We make crop-spraying equipment and sell it through dealers, who also assemble, repair and support it. Rice growers ask them for a battery-powered, multi-rotor spraying drone for small paddies, carried to the field on a light truck by one person.

1. Volume: 2,000 a year.
2. It carries 16 L (16 kg) of spray, hovers loaded for 0.12 h (about 7 minutes), and can empty its tank in that time.
3. It flies on our dealers' battery: 44.4 V, 16 Ah, 4.7 kg, 217 x 146 x 80 mm, with a socket housing 22 mm high on top. Changing it needs no tools.
4. In flight it measures at most 2.3 m across the turning rotors.
5. For transport it folds by hand, without loose parts, into 1.1 x 1.1 m and 750 mm height. It stays folded when carried at a 45 degree tilt.
6. With battery and empty tank it weighs at most 25 kg.
7. If one motor stops with a full tank, the pilot can still land under control.
8. It withstands full-tank landings at three times its weight, and clears 70 mm of stubble.
9. It sprays a swath of at least 4 m.
10. Filling and draining openings take the S75 x 6 drum caps that dealers stock.
11. It works in wet fields and pesticide mist and is hosed down daily. The flight electronics stay dry.
12. Dealers can change a motor or reach the electronics with hand tools, without dismantling the frame.
13. A terrain radar will follow. Provide M4 mounting points for its bracket at the rear, in pairs 66 mm apart.
14. Factory cost: at most US$1,700 without battery.

**Design reasoning**

**What 16 litres does to the weight**

My first budget is 18.3 kg with battery and an empty tank. Adding up the pieces in aluminium gives an estimated 20.9 kg, still to be weighed, so I size on 36.9 kg loaded.

- Hover: 36.9 x 9.81 / 6 = 60 N per rotor.
- Arm: full thrust on a fresh battery is 126 N.
- Landing: 3 x 362 N / 4 = 272 N on each leg.

**Six rotors inside 2.3 m**

| Choice | Taken | Alternative, and why it loses |
|---|---|---|
| Rotors | Six | Four: with one stopped, three cannot balance the craft |
| Propeller | 26 inch, motors 702 mm from centre | 30 inch with the same 44 mm tip gap: 2 x 806 + 762 = 2,374 mm, too wide |
| Fold | Sideways, 115 degrees | Downward: the spray drop rods would swing into the sump and pump |
| Battery | On the tank, under the body | On the body: it would cover the service opening |
| Frame | Aluminium tube and sheet | Carbon: lighter, but dearer, and 25 kg allows aluminium |

The rotors span 2 x 702 + 2 x 329 = 2,062 mm. Folded, the motors stand 443 mm from the centre and their 47 mm radius brings the outline to a 980 mm circle.

The liquid's centre is 29 mm ahead of the body's and the battery's 54 mm behind, so they partly balance.

**Thrust, and one motor lost**

Each direct-drive motor is estimated to give 106 N at 44.4 V, or 1.76 times its hover share. Hover draws about 900 W at 3,840 rpm, scaled from 870 W at 59 N. Even if all of that reached the shaft, torque would be 900 / 402 = 2.2 N m, against 3 rated and 5.6 peak. Two 6901 bearings carry each shaft, and an end cap takes the thrust into the lower one.

If a motor stops, its opposite is throttled back. The other four must give 362 / 4 = 91 N each, within 106 N but at 870 W x (90.5 / 59)^1.5, about 1,650 W, slightly above the 1,600 W lasting rating. That is enough thrust for a landing, but the four cannot steer yaw apart from tilt toward the stopped arm. Before release, the flight controller therefore needs a motor-loss mode that lets the craft turn, holds tilt and height, and keeps the pilot's stick directions by compass; the price is a landing without a chosen heading.

**An arm that folds but must not shake loose**

Arms are 30 x 1.5 mm tube. At the body clamp the moment is 126 N x 0.596 m = 75 N m. If all of it reached the section with the 5 mm locating holes (708 mm³), stress would be 106 MPa, against about 240 MPa yield. The notch at the holes, fatigue and the hinge castings are still to be worked out.

At the hinge 126 N x 0.430 m = 54 N m remains. A pin alone would leave play, so a sleeve with an M39 x 3 thread wedges a 6 degree cone, half on each casting. The pivot and cone share the moment. Whether the nylon sleeve stays tight despite creep and vibration is to be tested. Nine turns free the sleeve, which then slides along the tube and stays on it.

Two opposed disc springs press the knuckle with 2 kN. On two nylon flanges of about 4.8 mm mean radius, with friction of 0.2 to 0.3, that gives 4 to 6 N m to hold a folded arm. At a 45 degree tilt a spray arm needs an estimated 4 N m, so the weakest grip has no margin: the springs must be stronger, or a catch added. A keyed bush stops the knuckle from turning the nut.

**Tank, legs and landing**

The tank hangs between four leaning legs of 18 x 1.5 mm tube. Without cross-ties, and with the whole weight taken at the body, a landing would put 272 N x 186 mm = 51 N m into a leg where it enters its socket: 171 MPa on 296 mm³. A brace between each pair, 170 mm above ground, takes up to 144 N of spread. With the leg's top counted as a hinge, 272 N x 58 mm / 296 mm³ = 53 MPa remains at the brace. But a landing on two skid ends puts 543 N x 169 mm / 296 mm³ = 310 MPa into each skid, beyond yield: the skids need a stronger tube.

The tank holds an estimated 19 L to the brim. Its deep sump and the ridges beside the battery would thin out in blow moulding, so it is rotation-moulded with a 2.5 mm wall. Its 29 threaded inserts sit in blind pockets that do not pierce the wall. Ten of them are for the radar bracket.

**Spray**

Four 110-015 nozzles hang under the two side and two rear arms. At 3 bar each passes about 0.6 L/min, so 16 L lasts 16 / 2.4 = 6.7 minutes. The pump gives 5 L/min open and reaches 3.5 bar; whether it holds 3 bar at 2.4 L/min is to be tested.

**Pieces at 2,000 machines a year**

| Pieces | Material | Process and what it asks |
|---|---|---|
| Body plates, deck, battery and pump plates | Aluminium 6061-T6, 2 mm | Laser-cut; flat, with pressed-in nuts where threads are needed |
| Arms, legs, braces, skids, drop rods | 6061-T6 tube | Sawn and cross-drilled |
| Arm sockets, hinges, motor mounts, leg sockets | Aluminium A380 | Die-cast; draft, with tube bores and threads machined where needed |
| Lock sleeves, tees, clamps, straps | PA6-GF30 | Injection-moulded; even walls, draft |
| Canopy, belly | ASA | Injection-moulded; 2.4 mm wall |
| Tank | HDPE | Rotation-moulded; rounded edges |
| Thrust bushes | Sintered stainless steel | Pressed and reamed |
| Gaskets; combs and collars | Foam; EPDM | Die-cut; moulded |

Pieces used six or twelve times a machine repay their dies soonest. One casting makes both halves of every arm socket.

Motors wired to their controllers, propellers, pump, nozzles, flight electronics, drum caps and fasteners are bought.

**Leads, hoses and the dry room**

Hover takes 5,400 W / 44.4 V = 122 A. It passes an anti-spark plug rated at 250 A and two 8 AWG leads a pole to a distribution board. Each arm has a 12 AWG pair and a signal lead inside its tubes. A coiled sleeve gives the 45 mm that folding draws. Spray hoses run under four arms, with slack at the fold.

The flight controller and receiver sit between canopy and deck, sealed by two foam gaskets and two rubber combs. The canopy's screws pass inside its gasket and have no seals yet; they need sealing washers. The varnished board lies below, in a vented and drained room.

**Building and repairing it**

1. Leg sockets, belly and board go on the lower plate, then the legs.
2. The fitted tank goes between the legs, followed by the pump with its braces, and the skids.
3. Finished arms drop into the lower socket halves. The upper halves are screwed down, then the top plate closes the body.
4. Deck, electronics, canopy, nozzles and hoses follow, then propellers and battery.

Six screws free the canopy, which must shift sideways as it lifts, to pass the satellite receiver. Six more free the deck, which opens the way to the board. A motor and its controller come off the arm as one set, once their leads are unplugged in the body and at the lamp, and drawn out through the arm.

**Check against the brief**

| Need | Verdict |
|---|---|
| 1. Volume | Met by the chosen processes |
| 2. Payload, time | 16 L by estimated volume. 5,400 W x 0.12 h = 648 Wh of 710 Wh, before pump and landing; to be tested at the true weight, as is emptying the tank in that time. If it runs short, the frame must get lighter |
| 3. Battery | Met: a 162 x 278 mm bay, two straps and a plug |
| 4. Span | Met: 2,062 mm |
| 5. Folded | Size met: 980 mm circle, about 660 mm high. Hold at 45 degrees lacks margin; to be tested with stronger springs or a catch |
| 6. Weight | Met by estimate: 20.9 kg |
| 7. Motor loss | Not met as drawn: thrust suffices by estimate, but yaw cannot be steered apart from tilt. To be tested with a full tank once the flight controller has its motor-loss mode |
| 8. Landing, stubble | Not met on two skid ends. Landing to be tested with stronger skids; about 84 mm clear under the lowest hose |
| 9. Swath | To be tested |
| 10. Caps | Met: both openings |
| 11. Wet work | To be tested once the canopy's screws are sealed |
| 12. Repair | Met for motors and electronics |
| 13. Radar | Met: five M4 pairs, 2 x 33 = 66 mm apart |
| 14. Cost | Not costed; a priced parts list is needed before release. Aluminium instead of carbon, the repeated castings and the bought motor sets serve it |

I accept these weak spots, except the plug's lock-out and the motor-loss mode, which stay open and bar the sale:

- The machine is an estimated 2.6 kg over my first budget, and choosing aluminium over carbon is part of that.
- The belly comes off only after the legs.
- Full thrust is for seconds only.
- Pulling the battery plug is the only hard isolation, and whoever plugs or pulls it reaches under the rotors. The flight controller is therefore set to start disarmed, and the speed controllers to stay still without its command: all six wait until the pilot, standing clear, arms them by radio, and the pilot disarms them before anyone reaches in. The drone must not be sold until a test has proven this lock-out.
- The model still lacks the motor-loss mode.
- The arms nest, so each must be part-folded before any is folded home.

design.py (build123d, millimetres) builds the pieces and their assembly, and ends with product, the parts list, where each made piece names the folder of its shop programs. Its other words: bodies: what moves as one, the first standing still; joins: how the copies of a body hold; joints: a tree, each at 0 in the pose drawn; stops: copies that meet at the end of a range; cables: drawn only; order: each copy with the way it comes from, and how far; show: about six seconds of the product at work; carries: the load of its use; yearly: how many are made in a year; spec: the ratings, loads, sizes and flows of such a product; drives: what moves each axis; tools: tool points with their payload; balances: it walks, flies, swims or balances; tolerances: datums, sizes and fits that matter, by piece. Part 1 of 3:

FILE: design.py
"""Six-rotor agricultural spraying drone. z up, +y forward; arm 1 points along +x, the others follow anticlockwise."""

import functools
import math

from build123d import *


def sin(a):
    return math.sin(math.radians(a))


def cos(a):
    return math.cos(math.radians(a))


def tan(a):
    return math.tan(math.radians(a))


def polar(r, a):
    return r * cos(a), r * sin(a)


def four(x, y, x0=0, y0=0):
    return [(x0 + i * x, y0 + j * y) for i in (1, -1) for j in (1, -1)]


# ---------------------------------------------------------------- sizes
DRAFT, BLEND = 2, 0.8  # castings and mouldings
LEAD_IN, SLIP = 0.5, 0.1  # of the tubes' sockets
SPLIT = 0.3  # each half of a clamp stops this short of the tube's axis
M3_CLEAR, M4_CLEAR = 3.4, 4.5  # ISO 273 medium
CLINCH_HOLE = {3: 4.2, 4: 5.4}
SHEET = 2

# Body
ARMS, DIHEDRAL, HUB_Z = 6, 1.5, 566
PLATE_A, WELL_A = 132, 64  # apothems of the twelve-sided plates and of the well
SOCKET_X, SOCKET_L, SOCKET_H, SOCKET_WALL = 106, 52, 20, 3
SOCKET_BOLTS, SOCKET_FLANGE = four(18, 20), 26
SOCKET_SCREWS, SOCKET_SEAT = [(0, 20), (0, -20)], 16  # hold a socket shut on the lower plate without the top plate
SOCKET_PEGS, PEG_D, PEG_H = [(18, 0), (-18, 0)], 4, 1.6
LOWER_Z, TOP_Z = HUB_Z - SOCKET_H - SHEET, HUB_Z + SOCKET_H  # undersides of the plates
PLATE_TOP, PLATE_REAR = TOP_Z + SHEET, -125.5  # the lower plate is cut back, so that the belly's lamp passes it
DECK_A, DECK_SCREWS, DECK_GASKET_A, VENT_AT = 80, [polar(75, 30 + 60 * k) for k in range(6)], 70, (0, 52)
COMB_X, COMB_Y, COMB_W, COMB_L, COMB_GRIP = 42, -2, 10, 78, 0.8
SIGNAL_D, SIGNAL_YS, COAX_D, COAX_Y = 3.2, range(-14, 32, 9), 1.8, -35  # the leads that pass the deck
LEAD_D, LEAD_HOLE_D, PUMP_HOLE_D, PUMP_HOLE_Y = 6.5, 50, 22, -111  # the battery plug passes the large hole
BOARD_A, BOARD_T, STANDOFF_H = 58, 2, 8
BOARD_Z, BOARD_HOLES = LOWER_Z + STANDOFF_H, [polar(52, a) for a in (30, 150, 210, 330)]
XT60_R, XT60_PITCH, XT30_R, XT30_PITCH = 44, 7.2, 48, 5
PAD_X, PAD_SLOT = 7.5, (5, 13)  # two 8 AWG leads a pole, plus on the left
BATTERY_PADS = four(PAD_X, (PAD_SLOT[1] - PAD_SLOT[0]) / 2)
AVIONICS_PORT = (0, 52)

# Shell: rows of (height, apothem) to the centres of its edge radius
SHELL_A, SHELL_WALL, SHELL_ROUND, SEAM_Z = 138, 2.4, 10, 567
CANOPY_ROWS, CANOPY_EAVE = [(615, 91), (622, 36)], 587
BELLY_ROWS, BELLY_EAVE = [(518, 64)], 546
LIP_H, LIP_T, LIP_PLAY, SEAM_GAP = 3, 1, 0.3, 0.5  # the canopy seats on the top plate, clear of the belly
COLLAR_HOLE_D, COLLAR_D, COLLAR_L = 36, 42, 9
CANOPY_SCREWS = [polar(116, 30 + 60 * k) for k in range(6)]
BELLY_SCREWS, DRAINS = four(22, 100), four(36, 36)
GASKET_A, GASKET_W, GASKET_T, GASKET_SQUEEZE = 132, 4, 3, 1
WINDOW_W, WINDOW_H, WINDOW_Z = 62, 10, 555
REAR_SLOT, VENT_SLOT = (114, 30, 12), (82, 36, 6)  # distance from the middle, length, width
AERIAL_AT, AERIAL_Z, AERIAL_H, AERIAL_HOLE, AERIAL_STEM = (210, 330), 555, 76, 6.2, 11

# Arms: x runs along the arm from the body's centre
ARM_D, ARM_WALL = 30, 1.5
ARM_R = ARM_D / 2
PIN_H, PIN_HOLE, PIN_PLAY = 2, 5, 0.1  # cast pins that clock the tubes: with the hinge's screws, a motor stands within 0.8 degrees of upright
HINGE_X, MOTOR_X, TUBE_END_X, HOSE_TIE_X, MAST_X = 272, 702, 736, 442, 160
SOCKET_BORE = ARM_D + SLIP

# Fold: x from the pivot's station
PIVOT_Y, PIVOT_BORE, FOLD, STOP_L = 27, 6, 115, 13  # the pivot and the wedged cone share the peak thrust's 54 N m
ROOT_BACK, ROOT_WALL, ROOT_FACE, ROOT_SHOULDER, TONGUE_END = -52, -14, -8, 13, 35
ROOT_D, FLANGE_D, PASSAGE_D, FLANGE_GROOVES = 37, 44, 24, (-6.5, 3)
ROOT_SCREWS, ROOT_PAD, ROOT_HOLE = (-42, -24), 20, 4.2
KNUCKLE_H, KNUCKLE_D, WEB_W, FORK_PLAY, EAR_OUT, EAR_STEP, EAR_TOP, EAR_LEAD = 14.9, 16, 13, 0.4, 21, 17.5, 38, 1
FOLD_BUSH_D, FOLD_BUSH_L, FOLD_FLANGE_D, FOLD_FLANGE_T = 8, 8, 12, 1
CHANNEL_PLAY, CHANNEL_SHIFT, MOUTH_ROUND = 0.15, 0.12, 2  # the straightened barrel lies on the channel's floor
HEEL_RELIEF, FLANK_RELIEF = 0.3, 0.2  # it bears there only with a land under the sleeve, and is clear beside the pivot and at its flanks
LOCK_D, LOCK_PITCH, LOCK_TRAVEL = 39, 3, 54  # M39 x 3
CONE_L, CONE_SLOPE, CONE_BANDS, CONE_GAP = 20, tan(6), ((13, 21), (26, 33)), 0.6  # a self-locking taper, half on the root and half on the tip
TIP_STOCK, TAKE_UP = 0.4, 4  # the sleeve can screw on so far past its place, for tolerance and swelling
TIP_THREAD, TIP_SEAT, TIP_END, TIP_D, TIP_PIN_X, TIP_PIN_D, TIP_PIN_L = (37, 66), 40, 75, 35, 71, 3, 4  # the pins end at the tube's bore
SLEEVE_X, SLEEVE_L, SLEEVE_D, SLEEVE_PLAY, FLUTES = ROOT_SHOULDER + TAKE_UP, 50, 48, 0.25, 18
SLEEVE_SKIRT = TONGUE_END + TAKE_UP - SLEEVE_X
ARM_LEADS, POWER_D, LOOM_D, LEAD_GRIP = [(2.5, -4.5), (-2.5, -4.5), (0, 4.2)], 4, 10.5, 0.5  # plus, minus and signal where they pass the root

THRUST_D, THRUST_L, THRUST_PLAY = FOLD_FLANGE_D, 6, 0.04
KEY_D, KEY_PLAY, KEY_Y = 3, 0.2, THRUST_D / 2  # the bush's rib runs in a half-round groove of the ear
DISC_D, DISC_BORE, DISC_T, DISC_FREE, DISC_FITTED = 19, 6.2, 1.2, 1.75, 1.4  # the pivot's lock nut sets the fitted height
KNUCKLE_SEAT = KNUCKLE_H + FOLD_FLANGE_T
EAR_LOW, EAR_HIGH, DISC_Z = -KNUCKLE_SEAT, KNUCKLE_SEAT + FORK_PLAY, KNUCKLE_SEAT + THRUST_L

STUB_X = SOCKET_X - SOCKET_L / 2
STUB_L = HINGE_X + ROOT_WALL - STUB_X
OUTER_X = HINGE_X + TIP_SEAT
OUTER_L = TUBE_END_X - OUTER_X

# Motor pod: x from the motor's axis
MOUNT_WALL, EAR_H, MOUNT_END, MOUNT_TAIL, CAP_TAIL, MOUNT_PIN_X = 2.5, 7, TUBE_END_X - MOTOR_X, -154, -66, 12
MOUNT_FLANGE = 25.8  # half the width at the split
CAP_BOSS_H = 17  # under the motor screws' heads
MOTOR_Z, MOTOR_HOLES, MOTOR_D, MOTOR_H = 26, four(22, 20), 90, 38
STATOR_D, STATOR_H, STATOR_Z, SLOTS, SHAFT_D = 81, 20, 11, 36, 12
BEARING_Z, BEARING_W, SHAFT_COLLAR_D = (3, 24), 6, 15.6  # 6901
MOTOR_VENTS, VENT_Z, VENT_W, VENT_H = 18, 32.75, 11, 3
ESC_Z, ESC_X, ESC_L, ESC_W, ESC_H = 18, -103, 102, 48, 20
STRAP_Y, STRAP_L, FOOT_EAR_H = 20, 12, 8
ESC_STATIONS = (MOUNT_TAIL + STRAP_L / 2, CAP_TAIL + STRAP_L / 2)
ESC_HOLES = [(x, y) for x in ESC_STATIONS for y in (STRAP_Y, -STRAP_Y)]
WIRE_HOLE_D, BUSH_D, BUSH_WALL, BUSH_L = 20, 21, 2.5, 10  # the XT60 plug passes the hole
LAMP_D, LAMP_L = 37, 11
ROD_X, ROD_D, ROD_WALL, ROD_TOP, ROD_L, ROD_BOSS, ROD_SCREW_Z, ROD_FLAT = -10, 16, 1, -20, 202, -38, -31, 13
NOZZLE_ARMS = {0: 0, 3: 0, 4: -60, 5: -120}  # arm: turn of its nozzle, so that all fans lie across the track
NOZZLE_INLET, NOZZLE_LUG, NOZZLE_EAR, NOZZLE_H = 19, 15, 7, 44
MAST_D, MAST_WALL, MAST_SEAT, MAST_SOCKET, MAST_L, PUCK_D, PUCK_H = 8, 1.5, 19, 13, 61, 50, 14

# Propeller, 26 x 8.5 inch; blade rows are (radius, chord, thickness)
PROP_PITCH, BLADE_PIVOT, BLADE_FOLD, SHANK_W, SHANK_T, SHANK_L = 216, 30, 95, 22, 7.4, 24
BLADE_ROWS = [(76, 36, 7), (104, 52, 6), (140, 57, 5.2), (190, 52, 4.4), (245, 42, 3.4), (295, 31, 2.4), (320, 22, 1.8), (329, 12, 1.2)]
HUB_T, HUB_GAP, HUB_PLATE_T, HUB_HOLES, HUB_SEAT = 7.5, 9, 3, four(11, 11), 4

# Landing gear
LEG_D, LEG_WALL, LEG_LEAN, LEG_Y = 18, 1.5, 20.5, 60
LEG_R = LEG_D / 2
SKID_X, SKID_L, FOAM_D, FOAM_Y, FOAM_L = 293, 524, 28, 80, 164
SKID_Z, BRACE_Z, TANK_CLAMP_Z, HOSE_TEE_Z, LEAD_TIE_ZS = FOAM_D / 2, 170, 366, 486, (430, 478)
TEE_L, TEE_BRANCH, TEE_WALL, TEE_BOLTS, TEE_PIN_S, BRACE_GAP = 30, 38, 3, [(13.5, 20), (-13.5, 20)], 29, 14
SMALL_PIN_HOLE, SMALL_PIN_PLAY = 4.2, 0.36
CLAMP_L, CLAMP_H, CLAMP_Y = 24, 13, 14
LEG_SOCKET_L, LEG_SOCKET_D, LEG_SEAT, LEG_SCREW_S, LEG_FLAT, LEG_FLANGE_T = 34, 24, 7, 27, 14.5, 5
LEG_SOCKET_HOLES = [(-18, 0), (-3, 19), (-3, -19)]


def up_leg(z):
    """Distance along a leg from the skid's axis to the height z."""
    return (z - SKID_Z) / cos(LEG_LEAN)


def leg_x(z):
    return SKID_X - (z - SKID_Z) * tan(LEG_LEAN)


LEG_L = up_leg(LOWER_Z) - LEG_SEAT - LEG_R
BRACE_L = 2 * (leg_x(BRACE_Z) - BRACE_GAP)

# Tank: the belt is its widest line; corners are given at the centres of the edge radius
TANK_WALL, TANK_ROUND, BELT_Z, TANK_TOP, TANK_FLOOR = 2.5, 14, 335, 435, 184
INSERT_D, INSERT_FLANGE, INSERT_DEPTH, INSERT_ROUND = 7.5, 2.5, 9.5, 1.5
TANK_SIDE = leg_x(BELT_Z) - (CLAMP_H + INSERT_FLANGE + TANK_ROUND) / cos(LEG_LEAN)
TANK_REAR, TANK_NOSE, TANK_LEAN, TANK_TAPER = -202, 288, 7, 6
BELT = [(90, TANK_REAR), (TANK_SIDE, -88), (TANK_SIDE, 100), (44, TANK_NOSE)]
KEEL_X, KEEL_REAR, KEEL_FRONT = 44, -64, 46
EAVE_Z, RIDGE_Y = 383, -128
BAY_W, BAY_REAR, BAY_FRONT, BAY_Z, BAY_ROUND, BAY_LEAN, BAY_RIM = 162, -190, 88, 376, 10, 4, 6
BAY_FALL, SCUPPER = 2, 2  # the bay's floor falls to the rear, and drains through the notch, which lies a little lower
NOTCH_W, NOTCH_LEAN = 20, 40
FILLER_Y = 230
REAR_INSERT_X, REAR_INSERTS, REAR_INSERT_UP = 33, (7, 54, 101, 148), 15
CLIP_S, METER_S, METER_HOLES, TEE_S = 12, 100, (22, -22), 170  # down the slopes from the belt
METER_SLOT = 6  # the flow meter's feet are slotted for the tank's shrinkage
NECK_D, NECK_ROOT, NECK_PITCH, NECK_TURNS, NECK_BORE, NECK_ROUND = 75, 71, 6, 2, 60, 3  # S75 x 6 drum thread
NECK_THREAD, THREAD_START, THREAD_FOOT, THREAD_CREST, THREAD_PLAY = 24, 6, 3, 1.2, 0.3  # down from the rim
FILLER_H, SUMP_H, SUMP_D = 28, 50, 80
CAP_D, CAP_DEPTH, CAP_ROOF, CAP_BOSS, CAP_FLUTES = 88, 24, 3, 6, 16
PORT_D, PORT_PITCH = 13.157, 1.337  # G 1/4
SEAL_T, SEAL_SQUEEZE = 2, 0.4

# Battery, pump
BATTERY_W, BATTERY_L, BATTERY_H, BATTERY_Y = 146, 217, 80, -54
TRAY_L, TRAY_SCREWS, TRAY_SLOT = 254, four(50, 117), (8, 5)  # the slots point to the middle, as the tank shrinks and swells
WEBBING_W, WEBBING_T, WEBBING_Y = 25, 1.2, (-70, 70)
GRIP_W, GRIP_L, GRIP_T, GRIP_X = 10, 200, 2, 64  # rubber strips under the battery
BATTERY_PORT, MAIN_PLUG, BATTERY_LID = (34, -44), (40, 40, 18), 48  # the plug's width
PUMP_X, PUMP_L, PUMP_W, PUMP_H, PUMP_FOOT, PUMP_HOLES = -116, 123, 76, 52, 12, four(26, 31)
PUMP_PORT_X, PUMP_PORT_Y = 34, 46
PUMP_PLATE_Z, PUMP_PLATE_W = BRACE_Z + CLAMP_H, 70

# ---------------------------------------------------------------- features
ALONG_X, ALONG_Y = Plane.YZ, Plane.ZX
CUT, KEEP = Mode.SUBTRACT, Mode.INTERSECT


def turned(profile, plane=Plane.XY, mode=Mode.ADD):
    """Revolves (radius, height) corners about the plane's normal."""
    with BuildSketch(Plane(plane.origin, x_dir=plane.x_dir, z_dir=-plane.y_dir)) as section:
        Polygon(*profile, align=None)
    revolve(section.sketch, Axis(plane.origin, plane.z_dir), mode=mode)


def post(d, z0, z1, at=((0, 0),), draft=0, plane=Plane.XY, mode=Mode.ADD):
    """Round bosses or holes from z0 to z1: d across at z1, wider by the draft at z0."""
    r0, r1 = d / 2 + abs(z1 - z0) * tan(draft), d / 2
    with Locations(plane), Locations(*[(x, y, (z0 + z1) / 2) for x, y in at]):
        if draft:
            Cone(*((r0, r1) if z1 > z0 else (r1, r0)), abs(z1 - z0), mode=mode)
        else:
            Cylinder(r1, abs(z1 - z0), mode=mode)


def raised(outline, z0, z1, draft=0, plane=Plane.XY, mode=Mode.ADD):
    """Extrudes a sketch from z0 to z1, narrowing by the draft."""
    for face in outline.faces():
        extrude(plane.offset(z0) * (face if z1 > z0 else -face), abs(z1 - z0), taper=draft, mode=mode)


def polygon(corners, r=0):
    with BuildSketch() as s:
        Polygon(*corners, align=None)
        if r:
            fillet(s.vertices(), r)
    return s.sketch


def oblong(x0, x1, y0, y1, r=0):
    return polygon([(x0, y0), (x1, y0), (x1, y1), (x0, y1)], r)


def centred(w, h, r=0):
    return oblong(-w / 2, w / 2, -h / 2, h / 2, r)


def twelve_sided(apothem, r=0):
    return polygon([polar(apothem / cos(15), 15 + 30 * k) for k in range(12)], r)


def hexagon(flats):
    return polygon([polar(flats / 2 / cos(30), 60 * k) for k in range(6)])


def both_sides(half):
    return half + [(-x, y) for x, y in reversed(half)]


def spun(points, angle):
    return [(x * cos(angle) - y * sin(angle), x * sin(angle) + y * cos(angle)) for x, y in points]


def half_shell(d, wall, x0, x1, plane=Plane.XY):
    """The outside of half a sleeve round a tube along the plane's x, with drafted ends."""
    with BuildPart() as p:
        post(d + 2 * wall, x0 - 1, x1 + 1, plane=ALONG_X)
        raised(oblong(x0, x1, -d, d), SPLIT, d, DRAFT, mode=KEEP)
    return plane * p.part


def trough(d, x0, x1, plane=Plane.XY):
    """The room of a tube along the plane's x."""
    with BuildPart() as p:
        post(d, x0, x1, plane=ALONG_X)
    return plane * p.part


def blend(builder):
    """Rounds every sharp inside corner that the piece has so far."""
    meeting = {}
    for face in builder.faces():
        for edge in face.edges():
            meeting.setdefault(edge, []).append(face.normal_at(edge @ 0.5))
    corners = {edge: normals for edge, normals in meeting.items() if len(normals) == 2 and normals[0].get_angle(normals[1]) > 20}
    fillet([edge for edge, (a, b) in corners.items() if builder.part.is_inside(edge @ 0.5 + (a - b).normalized() * 0.05)], BLEND)


def socket_bore(d, mouth, seat, plane=Plane.XY):
    """A tube's socket along the plane's normal, with its lead-in."""
    inward = math.copysign(LEAD_IN, seat - mouth)
    turned([(0, mouth), (d / 2 + LEAD_IN, mouth), (d / 2, mouth + inward), (d / 2, seat), (0, seat)], plane, CUT)


def clocking_pin(hole, play, tube_r, at):
    """It has that play in the tube's hole at the tube's skin."""
    post(hole - play - 2 * PIN_H * tan(DRAFT), tube_r + 1, tube_r - PIN_H, at, DRAFT)


def tube(d, wall, length, holes_z=(), holes_y=()):
    """A tube along x from 0, drilled across; holes are (x, diameter)."""
    with BuildPart() as p:
        post(d, 0, length, plane=ALONG_X)
        post(d - 2 * wall, 0, length, plane=ALONG_X, mode=CUT)
        for x, hole in holes_z:
            post(hole, -d, d, [(x, 0)], mode=CUT)
        for x, hole in holes_y:
            post(hole, -d, d, [(0, x)], plane=ALONG_Y, mode=CUT)
    return p.part


# ---------------------------------------------------------------- body
def round_the_hub(places):
    return [p for k in range(ARMS) for p in spun([(SOCKET_X + x, y) for x, y in places], 60 * k)]


ARM_BOLTS, ARM_SCREWS, ARM_PEGS = (round_the_hub(places) for places in (SOCKET_BOLTS, SOCKET_SCREWS, SOCKET_PEGS))
CORNERS = [(1, 1), (1, -1), (-1, 1), (-1, -1)]  # legs: right front, right rear, left front, left rear
LEG_BOLTS = [(i * (leg_x(LOWER_Z) + x), j * LEG_Y + i * y) for i, j in CORNERS for x, y in LEG_SOCKET_HOLES]


def plate(outline, holes, windows=()):
    """A flat piece of sheet; holes are (diameter, places)."""
    with BuildPart() as p:
        raised(outline, 0, SHEET)
        for d, places in holes:
            post(d, 0, SHEET, places, mode=CUT)
        for window in windows:
            raised(window, 0, SHEET, mode=CUT)
    return p.part


def make_lower_plate():
    lighteners = [Rot(0, 0, 60 * k) * oblong(SOCKET_X - 13, SOCKET_X + 13, -12, 12, 6) for k in range(ARMS)]
    holes = [(CLINCH_HOLE[4], ARM_BOLTS), (M4_CLEAR, LEG_BOLTS), (CLINCH_HOLE[3], BOARD_HOLES + BELLY_SCREWS + ARM_SCREWS), (PEG_D + 0.5, ARM_PEGS)]
    outline = twelve_sided(PLATE_A, 6) & oblong(-150, 150, PLATE_REAR, 150)
    return plate(outline, holes + [(LEAD_HOLE_D, [(0, 0)]), (PUMP_HOLE_D, [(0, PUMP_HOLE_Y)])], lighteners)


def make_top_plate():
    holes = [(M4_CLEAR, ARM_BOLTS), (CLINCH_HOLE[3], CANOPY_SCREWS + DECK_SCREWS), (PEG_D + 1, ARM_PEGS)]
    return plate(twelve_sided(PLATE_A, 6), holes, [twelve_sided(WELL_A, 10)])


def make_deck():
    """Lid of the well, and floor of the dry room under the canopy."""
    slots = [Pos(x, COMB_Y) * centred(COMB_W, COMB_L, 4) for x in (COMB_X, -COMB_X)]
    return plate(twelve_sided(DECK_A, 6), [(M3_CLEAR, DECK_SCREWS), (3, [VENT_AT])], slots)


def comb_outline(grown):
    return Pos(0, COMB_Y) * centred(COMB_W + grown, COMB_L + grown, 4 + grown / 2)


def make_cable_comb():
    """Grommet for seven leads; the deck's slot squeezes it shut on them."""
    # The knife cuts through which the leads are laid in are left out
    with BuildPart() as p:
        raised(comb_outline(4), 0, 2)
        raised(comb_outline(COMB_GRIP), -SHEET, 0)
        raised(comb_outline(2.4), -SHEET, -SHEET - 2, 25)
        post(SIGNAL_D, -SHEET - 2, 2, [(0, y) for y in SIGNAL_YS], mode=CUT)
        post(COAX_D, -SHEET - 2, 2, [(0, COAX_Y)], mode=CUT)
    return p.part


def make_lead_bush():
    """Grips the battery leads in the lower plate, so that no pull reaches their solder."""
    # The knife cuts through which the leads are laid in are left out
    r = LEAD_HOLE_D / 2
    with BuildPart() as p:
        turned([(0, 2), (r + 2, 2), (r + 2, 0), (r + 0.5, 0), (r + 0.5, -SHEET), (r + 1.4, -SHEET), (r - 0.5, -SHEET - 2), (0, -SHEET - 2)])
        post(LEAD_D + 4, -SHEET - 2, -12, BATTERY_PADS, DRAFT)
        post(LEAD_D - 0.6, -12, 2, BATTERY_PADS, mode=CUT)
    return p.part


SOCKET_TILT = Plane.XY.rotated((0, -DIHEDRAL, 0))


def make_arm_socket():
    """Half a socket. Turned end over end it is the other half, and the trough between them rises by the dihedral."""
    with BuildPart() as p:
        add(half_shell(ARM_D, SOCKET_WALL, -SOCKET_L / 2, SOCKET_L / 2, SOCKET_TILT))
        raised(centred(36, 2 * SOCKET_FLANGE), -1, 4, DRAFT)
        post(10, -1, SOCKET_H, SOCKET_BOLTS, DRAFT)
        post(9, -1, SOCKET_H, SOCKET_SCREWS, DRAFT)
        post(PEG_D + 3, ARM_R, SOCKET_H, SOCKET_PEGS, DRAFT)
        post(PEG_D, SOCKET_H, SOCKET_H + PEG_H, SOCKET_PEGS, DRAFT)
        for x, y in SOCKET_BOLTS[::2]:
            raised(oblong(x - 2.2, x + 2.2, -y, y), -1, SOCKET_H, DRAFT)
        split(bisect_by=SOCKET_TILT.offset(SPLIT))
        add(trough(ARM_D, -SOCKET_L, SOCKET_L, SOCKET_TILT), mode=CUT)
        clocking_pin(PIN_HOLE, PIN_PLAY, ARM_R, [(-(ARM_R - ARM_WALL / 2) * tan(DIHEDRAL), 0)])
        post(M4_CLEAR, -1, SOCKET_H, SOCKET_BOLTS, 1.5, mode=CUT)
        post(M3_CLEAR, -1, SOCKET_SEAT, SOCKET_SCREWS, 1.5, mode=CUT)
        post(6, SOCKET_H, SOCKET_SEAT, SOCKET_SCREWS, DRAFT, mode=CUT)
    return p.part


@functools.cache
def shell_skin(side, inset=0):
    """The canopy's (side 1) or the belly's (side -1) skin, running a little past the seam."""
    eave, rows = (CANOPY_EAVE, CANOPY_ROWS) if side > 0 else (BELLY_EAVE, BELLY_ROWS)
    wall = [(z, SHELL_A - SHELL_ROUND - side * (z - SEAM_Z) * tan(DRAFT)) for z in (SEAM_Z - 5 * side, eave)]
    rings = [[Vector(*polar(a / cos(15), 15 + 30 * k), z) for k in range(12)] for z, a in wall + rows]
    facets = [rings[0], rings[-1]] + [[a[k - 1], a[k], b[k], b[k - 1]] for a, b in zip(rings, rings[1:]) for k in range(12)]
    core = Solid(Shell([Face(Wire.make_polygon(f)) for f in facets]))
    return offset(core, SHELL_ROUND - inset, kind=Kind.ARC, mode=Mode.PRIVATE)


def shell_ring(outer, inner):
    """A band of the shell's outline, between two distances in from its skin."""
    return twelve_sided(SHELL_A - outer, SHELL_ROUND - outer) - twelve_sided(SHELL_A - inner, SHELL_ROUND - inner)


ARM_PORTS = [Plane((0, 0, SEAM_Z), x_dir=(0, 0, 1), z_dir=(*polar(1, 60 * k), 0)) for k in range(ARMS)]
WELL_D, WELL_T = 7.5, 2  # of the shells' screws
WELL_FLOOR, WELL_ROOF = PLATE_TOP + WELL_T, LOWER_Z - WELL_T
DECK_Z = GASKET_Z = PLATE_TOP + GASKET_T - GASKET_SQUEEZE


def make_canopy():
    with BuildPart() as inner:
        post(WELL_D + 3.6, 625, PLATE_TOP, CANOPY_SCREWS, 1.5)
        rib = GASKET_A - GASKET_W / 2
        with BuildPart(mode=Mode.PRIVATE) as seat:
            raised(twelve_sided(rib + 0.7, 5), GASKET_Z, 600, -1)
            raised(twelve_sided(rib - 0.7, 4), GASKET_Z, 600, 1, mode=CUT)
        add(seat.part)
        add(shell_skin(1, SHELL_WALL / 2), mode=KEEP)
    with BuildPart() as p:
        add(shell_skin(1))
        add(shell_skin(1, SHELL_WALL), mode=CUT)
        split(bisect_by=Plane.XY.offset(SEAM_Z + SEAM_GAP))
        raised(shell_ring(SHELL_WALL - LIP_T - LIP_PLAY, 5), SEAM_Z, SEAM_Z + LIP_H + SEAM_GAP, mode=CUT)
        add(inner.part)
        post(WELL_D, 625, WELL_FLOOR, CANOPY_SCREWS, 1.5, mode=CUT)
        post(M3_CLEAR, PLATE_TOP, WELL_FLOOR, CANOPY_SCREWS, mode=CUT)
        for port in ARM_PORTS:
            post(COLLAR_HOLE_D, PLATE_A, SHELL_A + 2, plane=port, mode=CUT)
    return p.part


def belly_slots():
    slots = [(REAR_SLOT, 270), (VENT_SLOT, 240), (VENT_SLOT, 300)]
    return [Rot(0, 0, a) * Pos(r, 0) * centred(w, length, w / 2 - 0.5) for (r, length, w), a in slots]


def leg_openings():
    """Round the leg sockets, where they lean through the belly; it goes on straight up past them, before the legs, and all service is from above."""
    half = [(-11, 9), (-4, 16.3), (17, 16.3), (24, 5)]
    outline = polygon([(x, -y) for x, y in half] + half[::-1], 5)
    return [Pos(i * leg_x(LOWER_Z), j * LEG_Y) * Rot(0, 0, 90 - 90 * i) * outline for i, j in CORNERS]


BELLY_Z = BELLY_ROWS[0][0] - SHELL_ROUND
WINDOW_PLANE = Plane((0, 0, WINDOW_Z), x_dir=(1, 0, 0), z_dir=(0, -1, 0))
AERIAL_PLACES = [Rot(0, 0, a) * Pos(SHELL_A - (SEAM_Z - AERIAL_Z) * tan(DRAFT), 0, AERIAL_Z) * Rot(0, DRAFT, 0) for a in AERIAL_AT]


def lamp_window():
    with BuildPart() as p:
        raised(centred(WINDOW_W, WINDOW_H, 4), SHELL_A - 3.5, SHELL_A + 40, -1, WINDOW_PLANE)
    return p.part


def belly_moulding():
    with BuildPart() as bosses:
        post(WELL_D + 3.6, BELLY_Z, LOWER_Z, BELLY_SCREWS, 1.5)
        add(shell_skin(-1, SHELL_WALL / 2), mode=KEEP)
    with BuildPart() as p:
        add(shell_skin(-1))
        add(shell_skin(-1, SHELL_WALL), mode=CUT)
        split(bisect_by=Plane.XY.offset(SEAM_Z), keep=Keep.BOTTOM)
        raised(shell_ring(SHELL_WALL - LIP_T, SHELL_WALL - 0.05), SEAM_Z, SEAM_Z + LIP_H)
        add(bosses.part)
        post(WELL_D, BELLY_Z, WELL_ROOF, BELLY_SCREWS, 1.5, mode=CUT)
        post(M3_CLEAR, WELL_ROOF, LOWER_Z, BELLY_SCREWS, mode=CUT)
        post(3, BELLY_Z - 1, BELLY_Z + 4, DRAINS, mode=CUT)
        for port in ARM_PORTS:
            post(COLLAR_HOLE_D, PLATE_A, SHELL_A + 2, plane=port, mode=CUT)
            raised(oblong(0, LIP_H + 1, -COLLAR_D / 2, COLLAR_D / 2), PLATE_A, SHELL_A + 2, plane=port, mode=CUT)
        for opening in belly_slots() + leg_openings():
            raised(opening, BELLY_Z - 1, LOWER_Z - 1, mode=CUT)
        post(LEAD_HOLE_D, BELLY_Z - 1, BELLY_Z + 4, mode=CUT)
        add(lamp_window(), mode=CUT)
    return p.part


def make_belly():
    with BuildPart() as p:
        add(belly_moulding())
        for place in AERIAL_PLACES:
            post(AERIAL_HOLE, -5, 2, plane=Plane(place * ALONG_X.location), mode=CUT)
    return p.part


def gasket(apothem):
    with BuildPart() as p:
        raised(twelve_sided(apothem, 6) - twelve_sided(apothem - GASKET_W, 3), 0, GASKET_T)
    return p.part


def make_canopy_gasket():
    return gasket(GASKET_A)


def make_deck_gasket():
    return gasket(DECK_GASKET_A)


COLLAR_NECK = 5


def make_root_collar():
    """Grips the stub, and is gripped by canopy and belly."""
    bore, neck = ARM_R - 0.4, COLLAR_HOLE_D / 2 + 0.3
    with BuildPart() as p:
        turned([(bore, -COLLAR_NECK), (neck, -COLLAR_NECK), (neck, 0), (COLLAR_D / 2, 0), (COLLAR_D / 2 - 0.4, 4), (ARM_R + 2, COLLAR_L), (bore, COLLAR_L)])
        fillet(p.edges().filter_by(GeomType.CIRCLE).filter_by_position(Axis.Z, 3, COLLAR_L + 1), 0.8)
    return p.part


def make_board():
    """Power distribution board, bare."""
    with BuildPart() as p:
        raised(twelve_sided(BOARD_A), 0, BOARD_T)
        post(3.2, 0, BOARD_T, BOARD_HOLES, mode=CUT)
        with BuildSketch(), Locations((PAD_X, 0), (-PAD_X, 0)):
            SlotOverall(*reversed(PAD_SLOT), rotation=90)
        extrude(amount=BOARD_T, mode=CUT)
        for k in range(ARMS):
            post(2.7, 0, BOARD_T, spun([(XT60_R, XT60_PITCH / 2), (XT60_R, -XT60_PITCH / 2)], 60 * k), mode=CUT)
        post(1.9, 0, BOARD_T, [(XT30_PITCH / 2, -XT30_R), (-XT30_PITCH / 2, -XT30_R)], mode=CUT)
    return p.part


# ---------------------------------------------------------------- arms
SOCKETS = [Rot(0, 0, 60 * k) * Pos(SOCKET_X, 0, HUB_Z) for k in range(ARMS)]
ARM_AT = [s * Rot(0, -DIHEDRAL, 0) * Pos(-SOCKET_X, 0, 0) for s in SOCKETS]
HINGES = [a * Pos(HINGE_X, 0, 0) for a in ARM_AT]
PIVOTS = [h * Pos(0, PIVOT_Y, 0) for h in HINGES]
STUB_HOLES = dict(holes_z=[(SOCKET_X - STUB_X, PIN_HOLE)], holes_y=[(HINGE_X + x - STUB_X, ROOT_HOLE) for x in ROOT_SCREWS])
OUTER_HOLES = dict(holes_z=[(MOTOR_X + MOUNT_PIN_X - OUTER_X, PIN_HOLE)], holes_y=[(TIP_PIN_X - TIP_SEAT, TIP_PIN_D)])
WIRE_HOLE_X = MOTOR_X + ESC_X - OUTER_X


def make_stub_tube():
    return tube(ARM_D, ARM_WALL, STUB_L, **STUB_HOLES)


def make_outer_tube():
    with BuildPart() as p:
        add(tube(ARM_D, ARM_WALL, OUTER_L, **OUTER_HOLES))
        post(WIRE_HOLE_D, 0, ARM_D, [(WIRE_HOLE_X, 0)], mode=CUT)
    return p.part


def make_wire_bush():
    # The knife cut by which it goes round the leads is left out
    return tube(BUSH_D, BUSH_WALL, BUSH_L)


ROOT_CORE = [(0, ROOT_BACK - 30), (14.75, ROOT_BACK - 30), (14.75, ROOT_BACK), (14.1, ROOT_WALL - 0.4), (PASSAGE_D / 2 + 0.15, ROOT_WALL - 0.4), (PASSAGE_D / 2, ROOT_FACE + 1), (0, ROOT_FACE + 1)]


def root_channel():
    """The room that the hinge tip swings into, open toward the pivot's side."""
    half = ARM_R + CHANNEL_PLAY
    with BuildPart() as p:
        post(2 * half, ROOT_FACE, TONGUE_END + 5, [(CHANNEL_SHIFT, 0)], plane=ALONG_X)
        raised(oblong(-half, half, ROOT_FACE, TONGUE_END + 5), CHANNEL_SHIFT, 45, -0.75, ALONG_Y)
        raised(oblong(-30, 30, ROOT_FACE + 0.6, TONGUE_END + 10), -20, 45, -1, ALONG_Y, KEEP)
    return p.part


def on_cone(x):
    """(radius, x) on the taper that the sleeve wedges on."""
    return LOCK_D / 2 + (ROOT_SHOULDER + CONE_L - x) * CONE_SLOPE, x


def hinge_root_casting():
    """Socket for the stub, flange, two ears with the fold's stop between them, and the half-round tongue that the sleeve locks over."""
    r, flange = ROOT_D / 2, FLANGE_D / 2
    with BuildPart() as tongue:
        turned([(0, ROOT_WALL), (ROOT_D / 2, ROOT_WALL), (flange, ROOT_WALL + 0.6), (flange, ROOT_SHOULDER - 1), on_cone(ROOT_SHOULDER),
                on_cone(ROOT_SHOULDER + CONE_L), (LOCK_D / 2 - 1, TONGUE_END - 0.5), (ARM_R, TONGUE_END), (0, TONGUE_END)], ALONG_X)
        for x in FLANGE_GROOVES:
            turned([(flange + 1, x - 3), (r + 0.2, x - 2), (r + 0.2, x + 2), (flange + 1, x + 3)], ALONG_X, CUT)
        split(bisect_by=ALONG_Y, keep=Keep.BOTTOM)
    with BuildPart() as ears:
        with BuildSketch() as plan:
            Polygon((ROOT_WALL, 0), (ROOT_SHOULDER - 1, 0), (9, EAR_TOP), (ROOT_WALL + 1.2, EAR_TOP), align=None)
            fillet(plan.vertices().group_by(Axis.Y)[-1], 8)
        raised(plan.sketch, -flange, flange)
        raised(oblong(-flange, flange, -30, 30), 0, 45, 1, ALONG_Y, KEEP)
    with BuildPart() as p:
        turned([(0, ROOT_BACK), (r - 1, ROOT_BACK), (r, ROOT_BACK + 2), (r, ROOT_WALL + 2), (0, ROOT_WALL + 2)], ALONG_X)
        add([tongue.part, ears.part])
        for way in (1, -1):
            post(9, way * 14, way * ROOT_PAD, [(0, x) for x in ROOT_SCREWS], 8, ALONG_Y)
        add(root_channel(), mode=CUT)
        raised(oblong(-15.5, 15.5, -20, 0), PIVOT_Y, 45, -0.75, ALONG_Y, CUT)
        turned(ROOT_CORE, ALONG_X, CUT)
    return p.part


def make_hinge_root():
    with BuildPart() as p:
        add(hinge_root_casting())
        socket_bore(SOCKET_BORE, ROOT_BACK, ROOT_WALL, ALONG_X)
        raised(oblong(EAR_LOW, EAR_HIGH, ROOT_FACE - 0.5, 20, 3), EAR_STEP, 45, plane=ALONG_Y, mode=CUT)
        raised(oblong(EAR_LOW, EAR_HIGH, -20, 0), PIVOT_Y, 45, plane=ALONG_Y, mode=CUT)
        for way in (1, -1):
            raised(oblong(way * EAR_OUT, way * 30, -20, 20), EAR_STEP, 45, plane=ALONG_Y, mode=CUT)
        lead = [(EAR_TOP - EAR_LEAD, 0), (EAR_TOP + 1, EAR_LEAD + 1)]
        raised(polygon([(y, EAR_LOW - z) for y, z in lead] + [(y, EAR_HIGH + z) for y, z in lead[::-1]]), -20, 20, plane=ALONG_X, mode=CUT)
        for d, way in ((THRUST_D, 1), (PIVOT_BORE, -1)):
            socket_bore(d, way * EAR_OUT, 0, Plane((0, PIVOT_Y, 0)))
        socket_bore(KEY_D, EAR_OUT, 0, Plane((0, PIVOT_Y + KEY_Y, 0)))
        post(ROOT_HOLE, 0, -30, [(0, x) for x in ROOT_SCREWS], plane=ALONG_Y, mode=CUT)
        post(4, 0, 30, [(0, x) for x in ROOT_SCREWS], plane=ALONG_Y, mode=CUT)  # M4
    return p.part


def thrust_bush_blank():
    with BuildPart() as p:
        post(THRUST_D - THRUST_PLAY, 0, THRUST_L)
        post(KEY_D - KEY_PLAY, 0, THRUST_L, [(0, KEY_Y)])
    return p.part


def make_thrust_bush():
    """Slides in the upper ear. Its rib keeps it from turning with the knuckle, so that the fold cannot work the pivot's nut loose."""
    with BuildPart() as p:
        add(thrust_bush_blank())
        post(PIVOT_BORE, 0, THRUST_L, mode=CUT)
    return p.part


BUNG_FACE, BUNG_LIP, BUNG_BEAD, BUNG_BACK = ROOT_FACE + 2.5, ROOT_FACE + 0.5, ROOT_WALL - 0.2, ROOT_WALL - 4


def make_root_bung():
    """Snaps into the root's passage: keeps water out of the stub, and grips the leads, so that no pull of the fold reaches their plugs."""
    # The knife cuts through which the leads are laid in are left out
    r, lip, bead = PASSAGE_D / 2, BUNG_LIP, BUNG_BEAD
    with BuildPart() as p:
        turned([(0, BUNG_FACE), (r + 1.5, BUNG_FACE), (r + 2, lip), (r + 0.5, lip), (r + 0.5, bead), (r + 1.3, bead), (r + 1.3, bead - 1), (r - 0.5, BUNG_BACK),
                (r - 3, BUNG_BACK), (r - 3.5, ROOT_WALL), (0, ROOT_WALL)])
        for at, d in zip(ARM_LEADS, (POWER_D, POWER_D, SIGNAL_D)):
            post(d - LEAD_GRIP, BUNG_BACK, BUNG_FACE, [at], mode=CUT)
    return p.part


WEB_CORES = [(6.6, 18.6), (8.6, 27.5)]
TIP_CORE = [(0, MOUTH_ROUND), (11.5, MOUTH_ROUND), (12.2, TIP_SEAT + 0.4), (14.1, TIP_SEAT + 0.4), (14.75, TIP_END), (19, TIP_END), (19, TIP_END + 30), (0, TIP_END + 30)]


def tip_mouth():
    """The bell mouth over which the leads run."""
    r = TIP_CORE[1][0]
    with BuildPart() as p:
        with BuildSketch(Plane.XY) as side:
            with BuildLine():
                Polyline((MOUTH_ROUND, r), (MOUTH_ROUND, 0), (-40, 0), (-40, r + MOUTH_ROUND), (0, r + MOUTH_ROUND))
                RadiusArc((0, r + MOUTH_ROUND), (MOUTH_ROUND, r), -1.1 * MOUTH_ROUND)
            make_face()
        revolve(side.sketch, Axis.X)
    return p.part


def hinge_tip_casting(stock):
    """Barrel that lies in the tongue, the cone's other half, threaded socket for the outer tube, and the knuckle with the fold's stop."""
    start, end = TIP_THREAD
    thread, heel = LOCK_D / 2 + stock, ARM_R - HEEL_RELIEF
    stop = [(x, PIVOT_Y + y) for x, y in spun([(STOP_L, -5), (STOP_L, 0), (0, 0)], 180 - FOLD)]
    with BuildPart() as side:
        for way in (1, -1):
            raised(oblong(0, TIP_END, CONE_GAP - ARM_R * tan(DRAFT), 30), 0, way * 30, DRAFT)
    with BuildPart() as cone:
        for x0, x1 in CONE_BANDS:
            turned([(ARM_R - 1, x0 - 0.5), on_cone(x0), on_cone(x1), (ARM_R - 1, x1 + 1)], ALONG_X)
        add(side.part, mode=KEEP)
    with BuildPart() as p:
        turned([(0, 0), (ARM_R - 1.5, 0), (heel, 0.7), (heel, start - 1.5), (thread, start), (thread, end), (TIP_D / 2, end + 2), (TIP_D / 2, TIP_END), (0, TIP_END)], ALONG_X)
        post(ARM_D - 2 * FLANK_RELIEF, SLEEVE_X, start, [(-FLANK_RELIEF, 0)], plane=ALONG_X)
        add(cone.part)
        for way in (1, -1):
            post(KNUCKLE_D - 1, 0, way * KNUCKLE_H, [(0, PIVOT_Y)], DRAFT)
            raised(polygon([(0.8, 1), (WEB_W, 1), (WEB_W, PIVOT_Y + 2), *stop, (-6.4, PIVOT_Y - 4), (0.8, ARM_R - 1)]), 0, way * (KNUCKLE_H - 0.3), 1)
            post(3.5, way * (KNUCKLE_H + 1), way * 2.5, WEB_CORES, 2, mode=CUT)
            post(FOLD_BUSH_D - 1.3, way * (KNUCKLE_H + 1), 0, [(0, PIVOT_Y)], 1.5, mode=CUT)
        turned(TIP_CORE, ALONG_X, CUT)
        add(tip_mouth(), mode=CUT)
    return p.part


def make_hinge_tip():
    with BuildPart() as p:
        add(hinge_tip_casting(0))
        socket_bore(SOCKET_BORE, TIP_END, TIP_SEAT, ALONG_X)
        for way in (1, -1):
            socket_bore(FOLD_BUSH_D, way * KNUCKLE_H, 0, Plane((0, PIVOT_Y, 0)))
        post(TIP_PIN_D, -30, 30, [(0, TIP_PIN_X)], plane=ALONG_Y, mode=CUT)
    return p.part


SLEEVE_MOUTH, _ = on_cone(SLEEVE_X)
SKIRT_R = LOCK_D / 2 + SLEEVE_PLAY
SLEEVE_BORE = [(SLEEVE_MOUTH, 0), (SKIRT_R, (SLEEVE_MOUTH - SKIRT_R) / CONE_SLOPE), (SKIRT_R, SLEEVE_SKIRT)]


def fluted(r, count, z0, z1, width, depth):
    """Grip flutes in a round outside, open toward z1."""
    cutter = (width**2 / 4 + depth**2) / (2 * depth)
    post(2 * cutter, z1, z0, [polar(r + cutter - depth, 360 * k / count) for k in range(count)], 1, mode=CUT)


def sleeve_moulding(bore):
    r = SLEEVE_D / 2
    with BuildPart() as p:
        turned([*bore, (r - 1.5, SLEEVE_L), (r - 0.5, SLEEVE_L - 8), (r, 0)])
        fluted(r, FLUTES, 7, SLEEVE_L, 3.4, 0.7)
    return p.part


def make_lock_sleeve():
    """Screws along the hinge tip until it wedges both halves of the cone, which presses the barrel into the tongue."""
    return sleeve_moulding(SLEEVE_BORE + [(LOCK_D / 2, SLEEVE_SKIRT), (LOCK_D / 2, SLEEVE_L)])


def clamp_bosses(places, height, d, hole):
    post(d, SPLIT, height, places, DRAFT)
    post(hole, SPLIT, height, places, 1.5, mode=CUT)


def mount_flange():
    tail, x = ESC_STATIONS[1], MOTOR_HOLES[0][0]
    side = [(tail, STRAP_Y + 1), (-x, MOUNT_FLANGE), (x, MOUNT_FLANGE)]
    return polygon([(u, -v) for u, v in side] + side[::-1])


def motor_ribs(height):
    """Across the tube, from boss to boss of the motor screws."""
    for x, y in MOTOR_HOLES[::2]:
        raised(oblong(x - 2.3, x + 2.3, -y, y), SPLIT, height, DRAFT)


def make_motor_saddle():
    """Upper half of the motor mount: carries motor and speed controller."""
    with BuildPart() as p:
        add(half_shell(ARM_D, MOUNT_WALL, MOUNT_TAIL, MOUNT_END))
        raised(mount_flange(), SPLIT, 3.5, DRAFT)
        blend(p)
        motor_ribs(MOTOR_Z)
        raised(oblong(-22, 22, -1.8, 1.8), ARM_R, MOTOR_Z - 1, DRAFT)
        blend(p)
        for x in ESC_STATIONS:
            raised(oblong(x - 2, x + 2, -STRAP_Y, STRAP_Y), SPLIT, ESC_Z, DRAFT)
        clamp_bosses(MOTOR_HOLES, MOTOR_Z, 9.5, M4_CLEAR)
        clamp_bosses(ESC_HOLES, ESC_Z, 7.5, M3_CLEAR)
        add(trough(ARM_D, MOUNT_TAIL - 1, MOUNT_END + 1), mode=CUT)
        clocking_pin(PIN_HOLE, PIN_PLAY, ARM_R, [(MOUNT_PIN_X, 0)])
        post(WIRE_HOLE_D, ESC_Z + 1, 10, [(ESC_X, 0)], DRAFT, mode=CUT)
    return p.part


ROD_BOSS_D = 23


def mount_cap_casting():
    """Lower half of the motor mount, with the socket for a drop rod; its z points down on the drone."""
    with BuildPart() as p:
        add(half_shell(ARM_D, MOUNT_WALL, CAP_TAIL, MOUNT_END))
        raised(mount_flange(), SPLIT, 3.5, DRAFT)
        post(ROD_BOSS_D - 1, 10, -ROD_BOSS, [(ROD_X, 0)], DRAFT)
        blend(p)
        raised(oblong(ROD_X - 5, ROD_X + 5, -ROD_FLAT - 0.4, ROD_FLAT + 0.4), 8, -ROD_BOSS, 1)
        blend(p)
        with BuildPart(mode=Mode.PRIVATE) as gusset:
            raised(oblong(ROD_X - 38, ROD_X + 38, -2.2, 2.2), ARM_R, -ROD_BOSS, DRAFT)
            raised(polygon([(ARM_R, ROD_X - 37), (ARM_R, ROD_X + 37), (-ROD_BOSS - 3, ROD_X + 8), (-ROD_BOSS - 3, ROD_X - 8)]), -5, 5, plane=ALONG_Y, mode=KEEP)
        add(gusset.part)
        motor_ribs(CAP_BOSS_H)
        clamp_bosses(MOTOR_HOLES, CAP_BOSS_H, 9.5, M4_CLEAR)
        clamp_bosses(ESC_HOLES[2:], EAR_H, 7.5, M3_CLEAR)
        add(trough(ARM_D, CAP_TAIL - 1, MOUNT_END + 1), mode=CUT)
        clocking_pin(PIN_HOLE, PIN_PLAY, ARM_R, [(MOUNT_PIN_X, 0)])
        post(ROD_D - 1.6, -ROD_BOSS, -ROD_TOP + 0.4, [(ROD_X, 0)], DRAFT, mode=CUT)
    return p.part


def make_mount_cap():
    with BuildPart() as p:
        add(mount_cap_casting())
        socket_bore(ROD_D + SLIP, -ROD_BOSS, -ROD_TOP, Plane((ROD_X, 0, 0)))
        post(3.2, 0, 20, [(-ROD_SCREW_Z, ROD_X)], plane=ALONG_Y, mode=CUT)
        post(3, 0, -20, [(-ROD_SCREW_Z, ROD_X)], plane=ALONG_Y, mode=CUT)  # M3
    return p.part


STRAP_HOLES = [(0, STRAP_Y), (0, -STRAP_Y)]


def strap(ear_h, hole, length=STRAP_L):
    with BuildPart() as p:
        add(half_shell(ARM_D, 3, -length / 2, length / 2))
        clamp_bosses(STRAP_HOLES, ear_h, 7.8, hole)
        add(trough(ARM_D, -STRAP_L, STRAP_L), mode=CUT)
        blend(p)
    return p.part


def make_tube_strap():
    return strap(EAR_H, M3_CLEAR)


def mast_foot_moulding():
    with BuildPart() as p:
        add(strap(FOOT_EAR_H, 2, MAST_D + 9))
        post(MAST_D + 5.4, ARM_R + 1, MAST_SEAT + MAST_SOCKET, draft=1)
        post(MAST_D - 0.6, MAST_SEAT + MAST_SOCKET, MAST_SEAT, draft=0.75, mode=CUT)
    return p.part


def make_mast_foot():
    with BuildPart() as p:
        add(mast_foot_moulding())
        post(MAST_D + SLIP, MAST_SEAT, MAST_SEAT + MAST_SOCKET, mode=CUT)
        post(3, SPLIT, FOOT_EAR_H, STRAP_HOLES, mode=CUT)  # M3
    return p.part


def make_mast():
    return tube(MAST_D, MAST_WALL, MAST_L)


ROD_HOLES = dict(holes_y=[(ROD_TOP - ROD_SCREW_Z, M3_CLEAR)])


def make_drop_rod():
    return tube(ROD_D, ROD_WALL, ROD_L, **ROD_HOLES)


# ---------------------------------------------------------------- landing gear
LEG_HOLES = dict(holes_z=[(TEE_PIN_S - LEG_R, SMALL_PIN_HOLE), (up_leg(TANK_CLAMP_Z) - LEG_R, SMALL_PIN_HOLE)],
                 holes_y=[(up_leg(BRACE_Z) - LEG_R, SMALL_PIN_HOLE), (up_leg(LOWER_Z) - LEG_SCREW_S - LEG_R, M4_CLEAR)])
SKID_HOLES = dict(holes_z=[(SKID_L / 2 + y, SMALL_PIN_HOLE) for y in (LEG_Y, -LEG_Y)])

BRACE_HOLES = dict(holes_z=[(BRACE_L / 2 + x, SMALL_PIN_HOLE) for x in (PUMP_X, -PUMP_X)],
                   holes_y=[(x, SMALL_PIN_HOLE) for x in (TEE_PIN_S - BRACE_GAP, BRACE_L - TEE_PIN_S + BRACE_GAP)])


def make_leg():
    return tube(LEG_D, LEG_WALL, LEG_L, **LEG_HOLES)


def make_skid():
    return tube(LEG_D, LEG_WALL, SKID_L, **SKID_HOLES)


def make_brace():
    return tube(LEG_D, LEG_WALL, BRACE_L, **BRACE_HOLES)


FOAM_BORE = LEG_D - 1  # stretched over the skid


def make_skid_sleeve():
    return tube(FOAM_D, (FOAM_D - FOAM_BORE) / 2, FOAM_L)


def tee_troughs(lean):
    return [trough(LEG_D, -TEE_L, TEE_L), trough(LEG_D, 0, TEE_BRANCH + 8, Plane.XY.rotated((0, 0, 90 + lean)))]


def tee_half(lean):
    """Half a tee: one tube along x, the branch leaning from y by so many degrees."""
    with BuildPart() as p:
        add(half_shell(LEG_D, TEE_WALL, -TEE_L / 2, TEE_L / 2))
        add(half_shell(LEG_D, TEE_WALL - 0.2, 0, TEE_BRANCH, Plane.XY.rotated((0, 0, 90 + lean))))
        raised(polygon([(-13, 6), (13, 6), *spun([(16, 20), (-16, 20)], lean)]), SPLIT, 3.5, DRAFT)
        clamp_bosses(spun(TEE_BOLTS, lean), EAR_H, 7.5, M3_CLEAR)
        add(tee_troughs(lean), mode=CUT)
        clocking_pin(SMALL_PIN_HOLE, SMALL_PIN_PLAY, LEG_R, spun([(0, 0), (0, TEE_PIN_S)], lean))
    return p.part


def make_skid_tee():
    return tee_half(0)


def make_brace_tee_left():
    return tee_half(-LEG_LEAN)


def make_brace_tee_right():
    return tee_half(LEG_LEAN)


CLAMP_HOLES = [(0, CLAMP_Y), (0, -CLAMP_Y)]


def make_tube_clamp():
    """Half a clamp with a flat back; pairs of it carry the tank on the legs and the pump on the braces."""
    with BuildPart() as p:
        add(half_shell(LEG_D, 3, -CLAMP_L / 2, CLAMP_L / 2))
        raised(centred(3.4, 2 * CLAMP_Y), SPLIT, CLAMP_H, 1)
        raised(centred(CLAMP_L - 3, 2.6), LEG_R, CLAMP_H, 1)
        clamp_bosses(CLAMP_HOLES, CLAMP_H, 9, M4_CLEAR)
        add(trough(LEG_D, -CLAMP_L, CLAMP_L), mode=CUT)
        blend(p)
        clocking_pin(SMALL_PIN_HOLE, SMALL_PIN_PLAY, LEG_R, [(0, 0)])
    return p.part


SOCKET_FACE = Plane.XY.rotated((0, LEG_LEAN, 0))  # the lower plate's underside, seen from a leg whose axis is z


def leg_socket_casting():
    """Built along the leg's axis, which meets the lower plate at the origin."""
    with BuildPart() as p:
        raised(polygon([(15, -9), (15, 9), (1, 25.5), (-7, 25.5), (-24, 4), (-24, -4), (-7, -25.5), (1, -25.5)], 4), 12, -12, 1.5)
        split(bisect_by=SOCKET_FACE.offset(-LEG_FLANGE_T))
        post(LEG_SOCKET_D - 1, 8, -LEG_SOCKET_L, draft=1.5)
        raised(centred(10.5, 2 * LEG_FLAT + 1.2), 8, -LEG_SOCKET_L, 1)
        split(bisect_by=SOCKET_FACE, keep=Keep.BOTTOM)
        post(LEG_D - 1.7, -LEG_SOCKET_L, -LEG_SEAT - 0.4, draft=1.5, mode=CUT)
        post(11, -LEG_SEAT - 1, 8, draft=1.5, mode=CUT)
        blend(p)
    return p.part


def make_leg_socket():
    with BuildPart() as p:
        add(leg_socket_casting())
        socket_bore(LEG_D + SLIP, -LEG_SOCKET_L, -LEG_SEAT)
        post(4, 0, -LEG_FLANGE_T - 1, LEG_SOCKET_HOLES, plane=SOCKET_FACE, mode=CUT)  # M4
        post(4.2, 0, 20, [(-LEG_SCREW_S, 0)], plane=ALONG_Y, mode=CUT)
        post(4, 0, -20, [(-LEG_SCREW_S, 0)], plane=ALONG_Y, mode=CUT)  # M4
    return p.part


# ---------------------------------------------------------------- tank
KEEL_Z, RIDGE_Z = TANK_FLOOR + TANK_ROUND, TANK_TOP - TANK_ROUND


def tank_face(belt, toward, s, across):
    """A place on the skin, s from the belt toward a point of the same facet; z points out, x back to the belt."""
    run = (Vector(toward) - Vector(belt)).normalized()
    level = Vector(0, 1, 0) if belt[0] else Vector(1, 0, 0)
    out = run.cross(level)
    out *= math.copysign(1, out.dot(Vector(belt[0], belt[1], 0)))
    return Plane(Vector(belt) + run * s + level * across + out * TANK_ROUND, x_dir=-run, z_dir=out).location


def side_slope(i, s, y):
    return tank_face((i * TANK_SIDE, 0, BELT_Z), (i * KEEL_X, 0, KEEL_Z), s, y)


def front_slope(s, x):
    return tank_face((0, TANK_NOSE, BELT_Z), (0, KEEL_FRONT, KEEL_Z), s, x)


LEGS = [Pos(i * SKID_X, j * LEG_Y, SKID_Z) * Rot(0, 0, 90 - 90 * i) * Rot(0, -LEG_LEAN, 0) for i, j in CORNERS]  # z up the leg, x outward
TANK_CLAMPS = [leg * Pos(0, 0, up_leg(TANK_CLAMP_Z)) * Rot(0, 90, 0) for leg in LEGS]
BAY = Pos(0, BATTERY_Y, BAY_Z) * Rot(BAY_FALL, 0, 0)  # its floor, under the battery's middle
FILLER, SUMP = Pos(0, FILLER_Y, TANK_TOP), Pos(0, 0, TANK_FLOOR) * Rot(180, 0, 0)
RIMS = [FILLER * Pos(0, 0, FILLER_H), SUMP * Pos(0, 0, SUMP_H)]
INSERT_PLACES = {
    "clamps": [c * Pos(x, y, -CLAMP_H - INSERT_FLANGE) for c in TANK_CLAMPS for x, y in CLAMP_HOLES],
    "tray": [BAY * Pos(x, y, 0) for x, y in TRAY_SCREWS],
    "clips": [side_slope(i, CLIP_S, j * LEG_Y) for i, j in CORNERS],
    "meter": [side_slope(-1, METER_S + s, 0) for s in METER_HOLES],
    "tee": [front_slope(TEE_S, 0)],
    "radar": [tank_face((0, TANK_REAR, BELT_Z), (0, KEEL_REAR, KEEL_Z), s, x) for s in REAR_INSERTS for x in (REAR_INSERT_X, -REAR_INSERT_X)]
    + [tank_face((0, TANK_REAR, BELT_Z), (0, TANK_REAR + tan(TANK_LEAN), BELT_Z + 1), REAR_INSERT_UP, x) for x in (REAR_INSERT_X, -REAR_INSERT_X)],
}
INSERTS = [place for places in INSERT_PLACES.values() for place in places]


@functools.cache
def tank_skin(inset=0):
    """Faceted hull with rounded edges, less the battery bay and the hand notch behind it."""
    with BuildPart() as hull:
        raised(polygon(both_sides(BELT)), BELT_Z, RIDGE_Z + 1, TANK_LEAN)
        raised(polygon(both_sides(BELT)), BELT_Z, KEEL_Z - 1, TANK_TAPER)
        shoulder = TANK_SIDE - (RIDGE_Z - BELT_Z) * tan(LEG_LEAN)
        raised(polygon(both_sides([(KEEL_X, KEEL_Z), (TANK_SIDE, BELT_Z), (shoulder, RIDGE_Z)])), -400, 400, plane=Plane.XZ, mode=KEEP)
        side = [(KEEL_REAR, KEEL_Z), (KEEL_FRONT, KEEL_Z), (TANK_NOSE, BELT_Z), (TANK_NOSE, RIDGE_Z), (RIDGE_Y, RIDGE_Z), (TANK_REAR, EAVE_Z), (TANK_REAR, BELT_Z)]
        raised(polygon(side), -400, 400, plane=Plane.YZ, mode=KEEP)
    floor = Plane(BAY).offset(BAY_ROUND)
    with BuildPart() as bay:
        half = BAY_W / 2 - BAY_ROUND
        raised(oblong(-half, half, BAY_REAR + BAY_ROUND, BAY_FRONT - BAY_ROUND), BAY_Z, TANK_TOP + 20, -BAY_LEAN)
        split(bisect_by=floor)
    with BuildPart() as notch:
        flare = (TANK_TOP - BAY_Z) * tan(NOTCH_LEAN)
        raised(polygon(both_sides([(NOTCH_W / 2, 0), (NOTCH_W / 2 + flare, TANK_TOP - BAY_Z)])), BATTERY_Y - BAY_REAR - 25, 220, plane=Plane(floor.offset(-SCUPPER).location * Plane.XZ.location))
    with BuildPart() as p:
        add(offset(hull.part, TANK_ROUND - inset, kind=Kind.ARC, mode=Mode.PRIVATE))
        add([offset(hollow.part, BAY_ROUND + inset, kind=Kind.ARC, mode=Mode.PRIVATE) for hollow in (bay, notch)], mode=CUT)
        fillet(p.edges(Select.NEW), BAY_RIM - inset)
    return p.part


def drum_thread(play=0):
    """The ridge of a neck's thread, below its rim at z = 0, turn by turn; with play, the groove that a cap has for it."""
    root, crest = NECK_ROOT / 2, NECK_D / 2 + play
    foot, tip = THREAD_FOOT / 2 + play, THREAD_CREST / 2 + play
    with BuildPart() as turn:
        with BuildSketch(Plane.XZ) as ridge:
            Polygon((root - 0.5, -foot), (root, -foot), (crest, -tip), (crest, tip), (root, foot), (root - 0.5, foot), align=None)
        sweep(ridge.sketch, Helix(NECK_PITCH, NECK_PITCH, root), is_frenet=True)
    return [Pos(0, 0, -THREAD_START - NECK_PITCH * (n + 1)) * turn.part for n in (range(-1, NECK_TURNS + 2) if play else range(NECK_TURNS))]
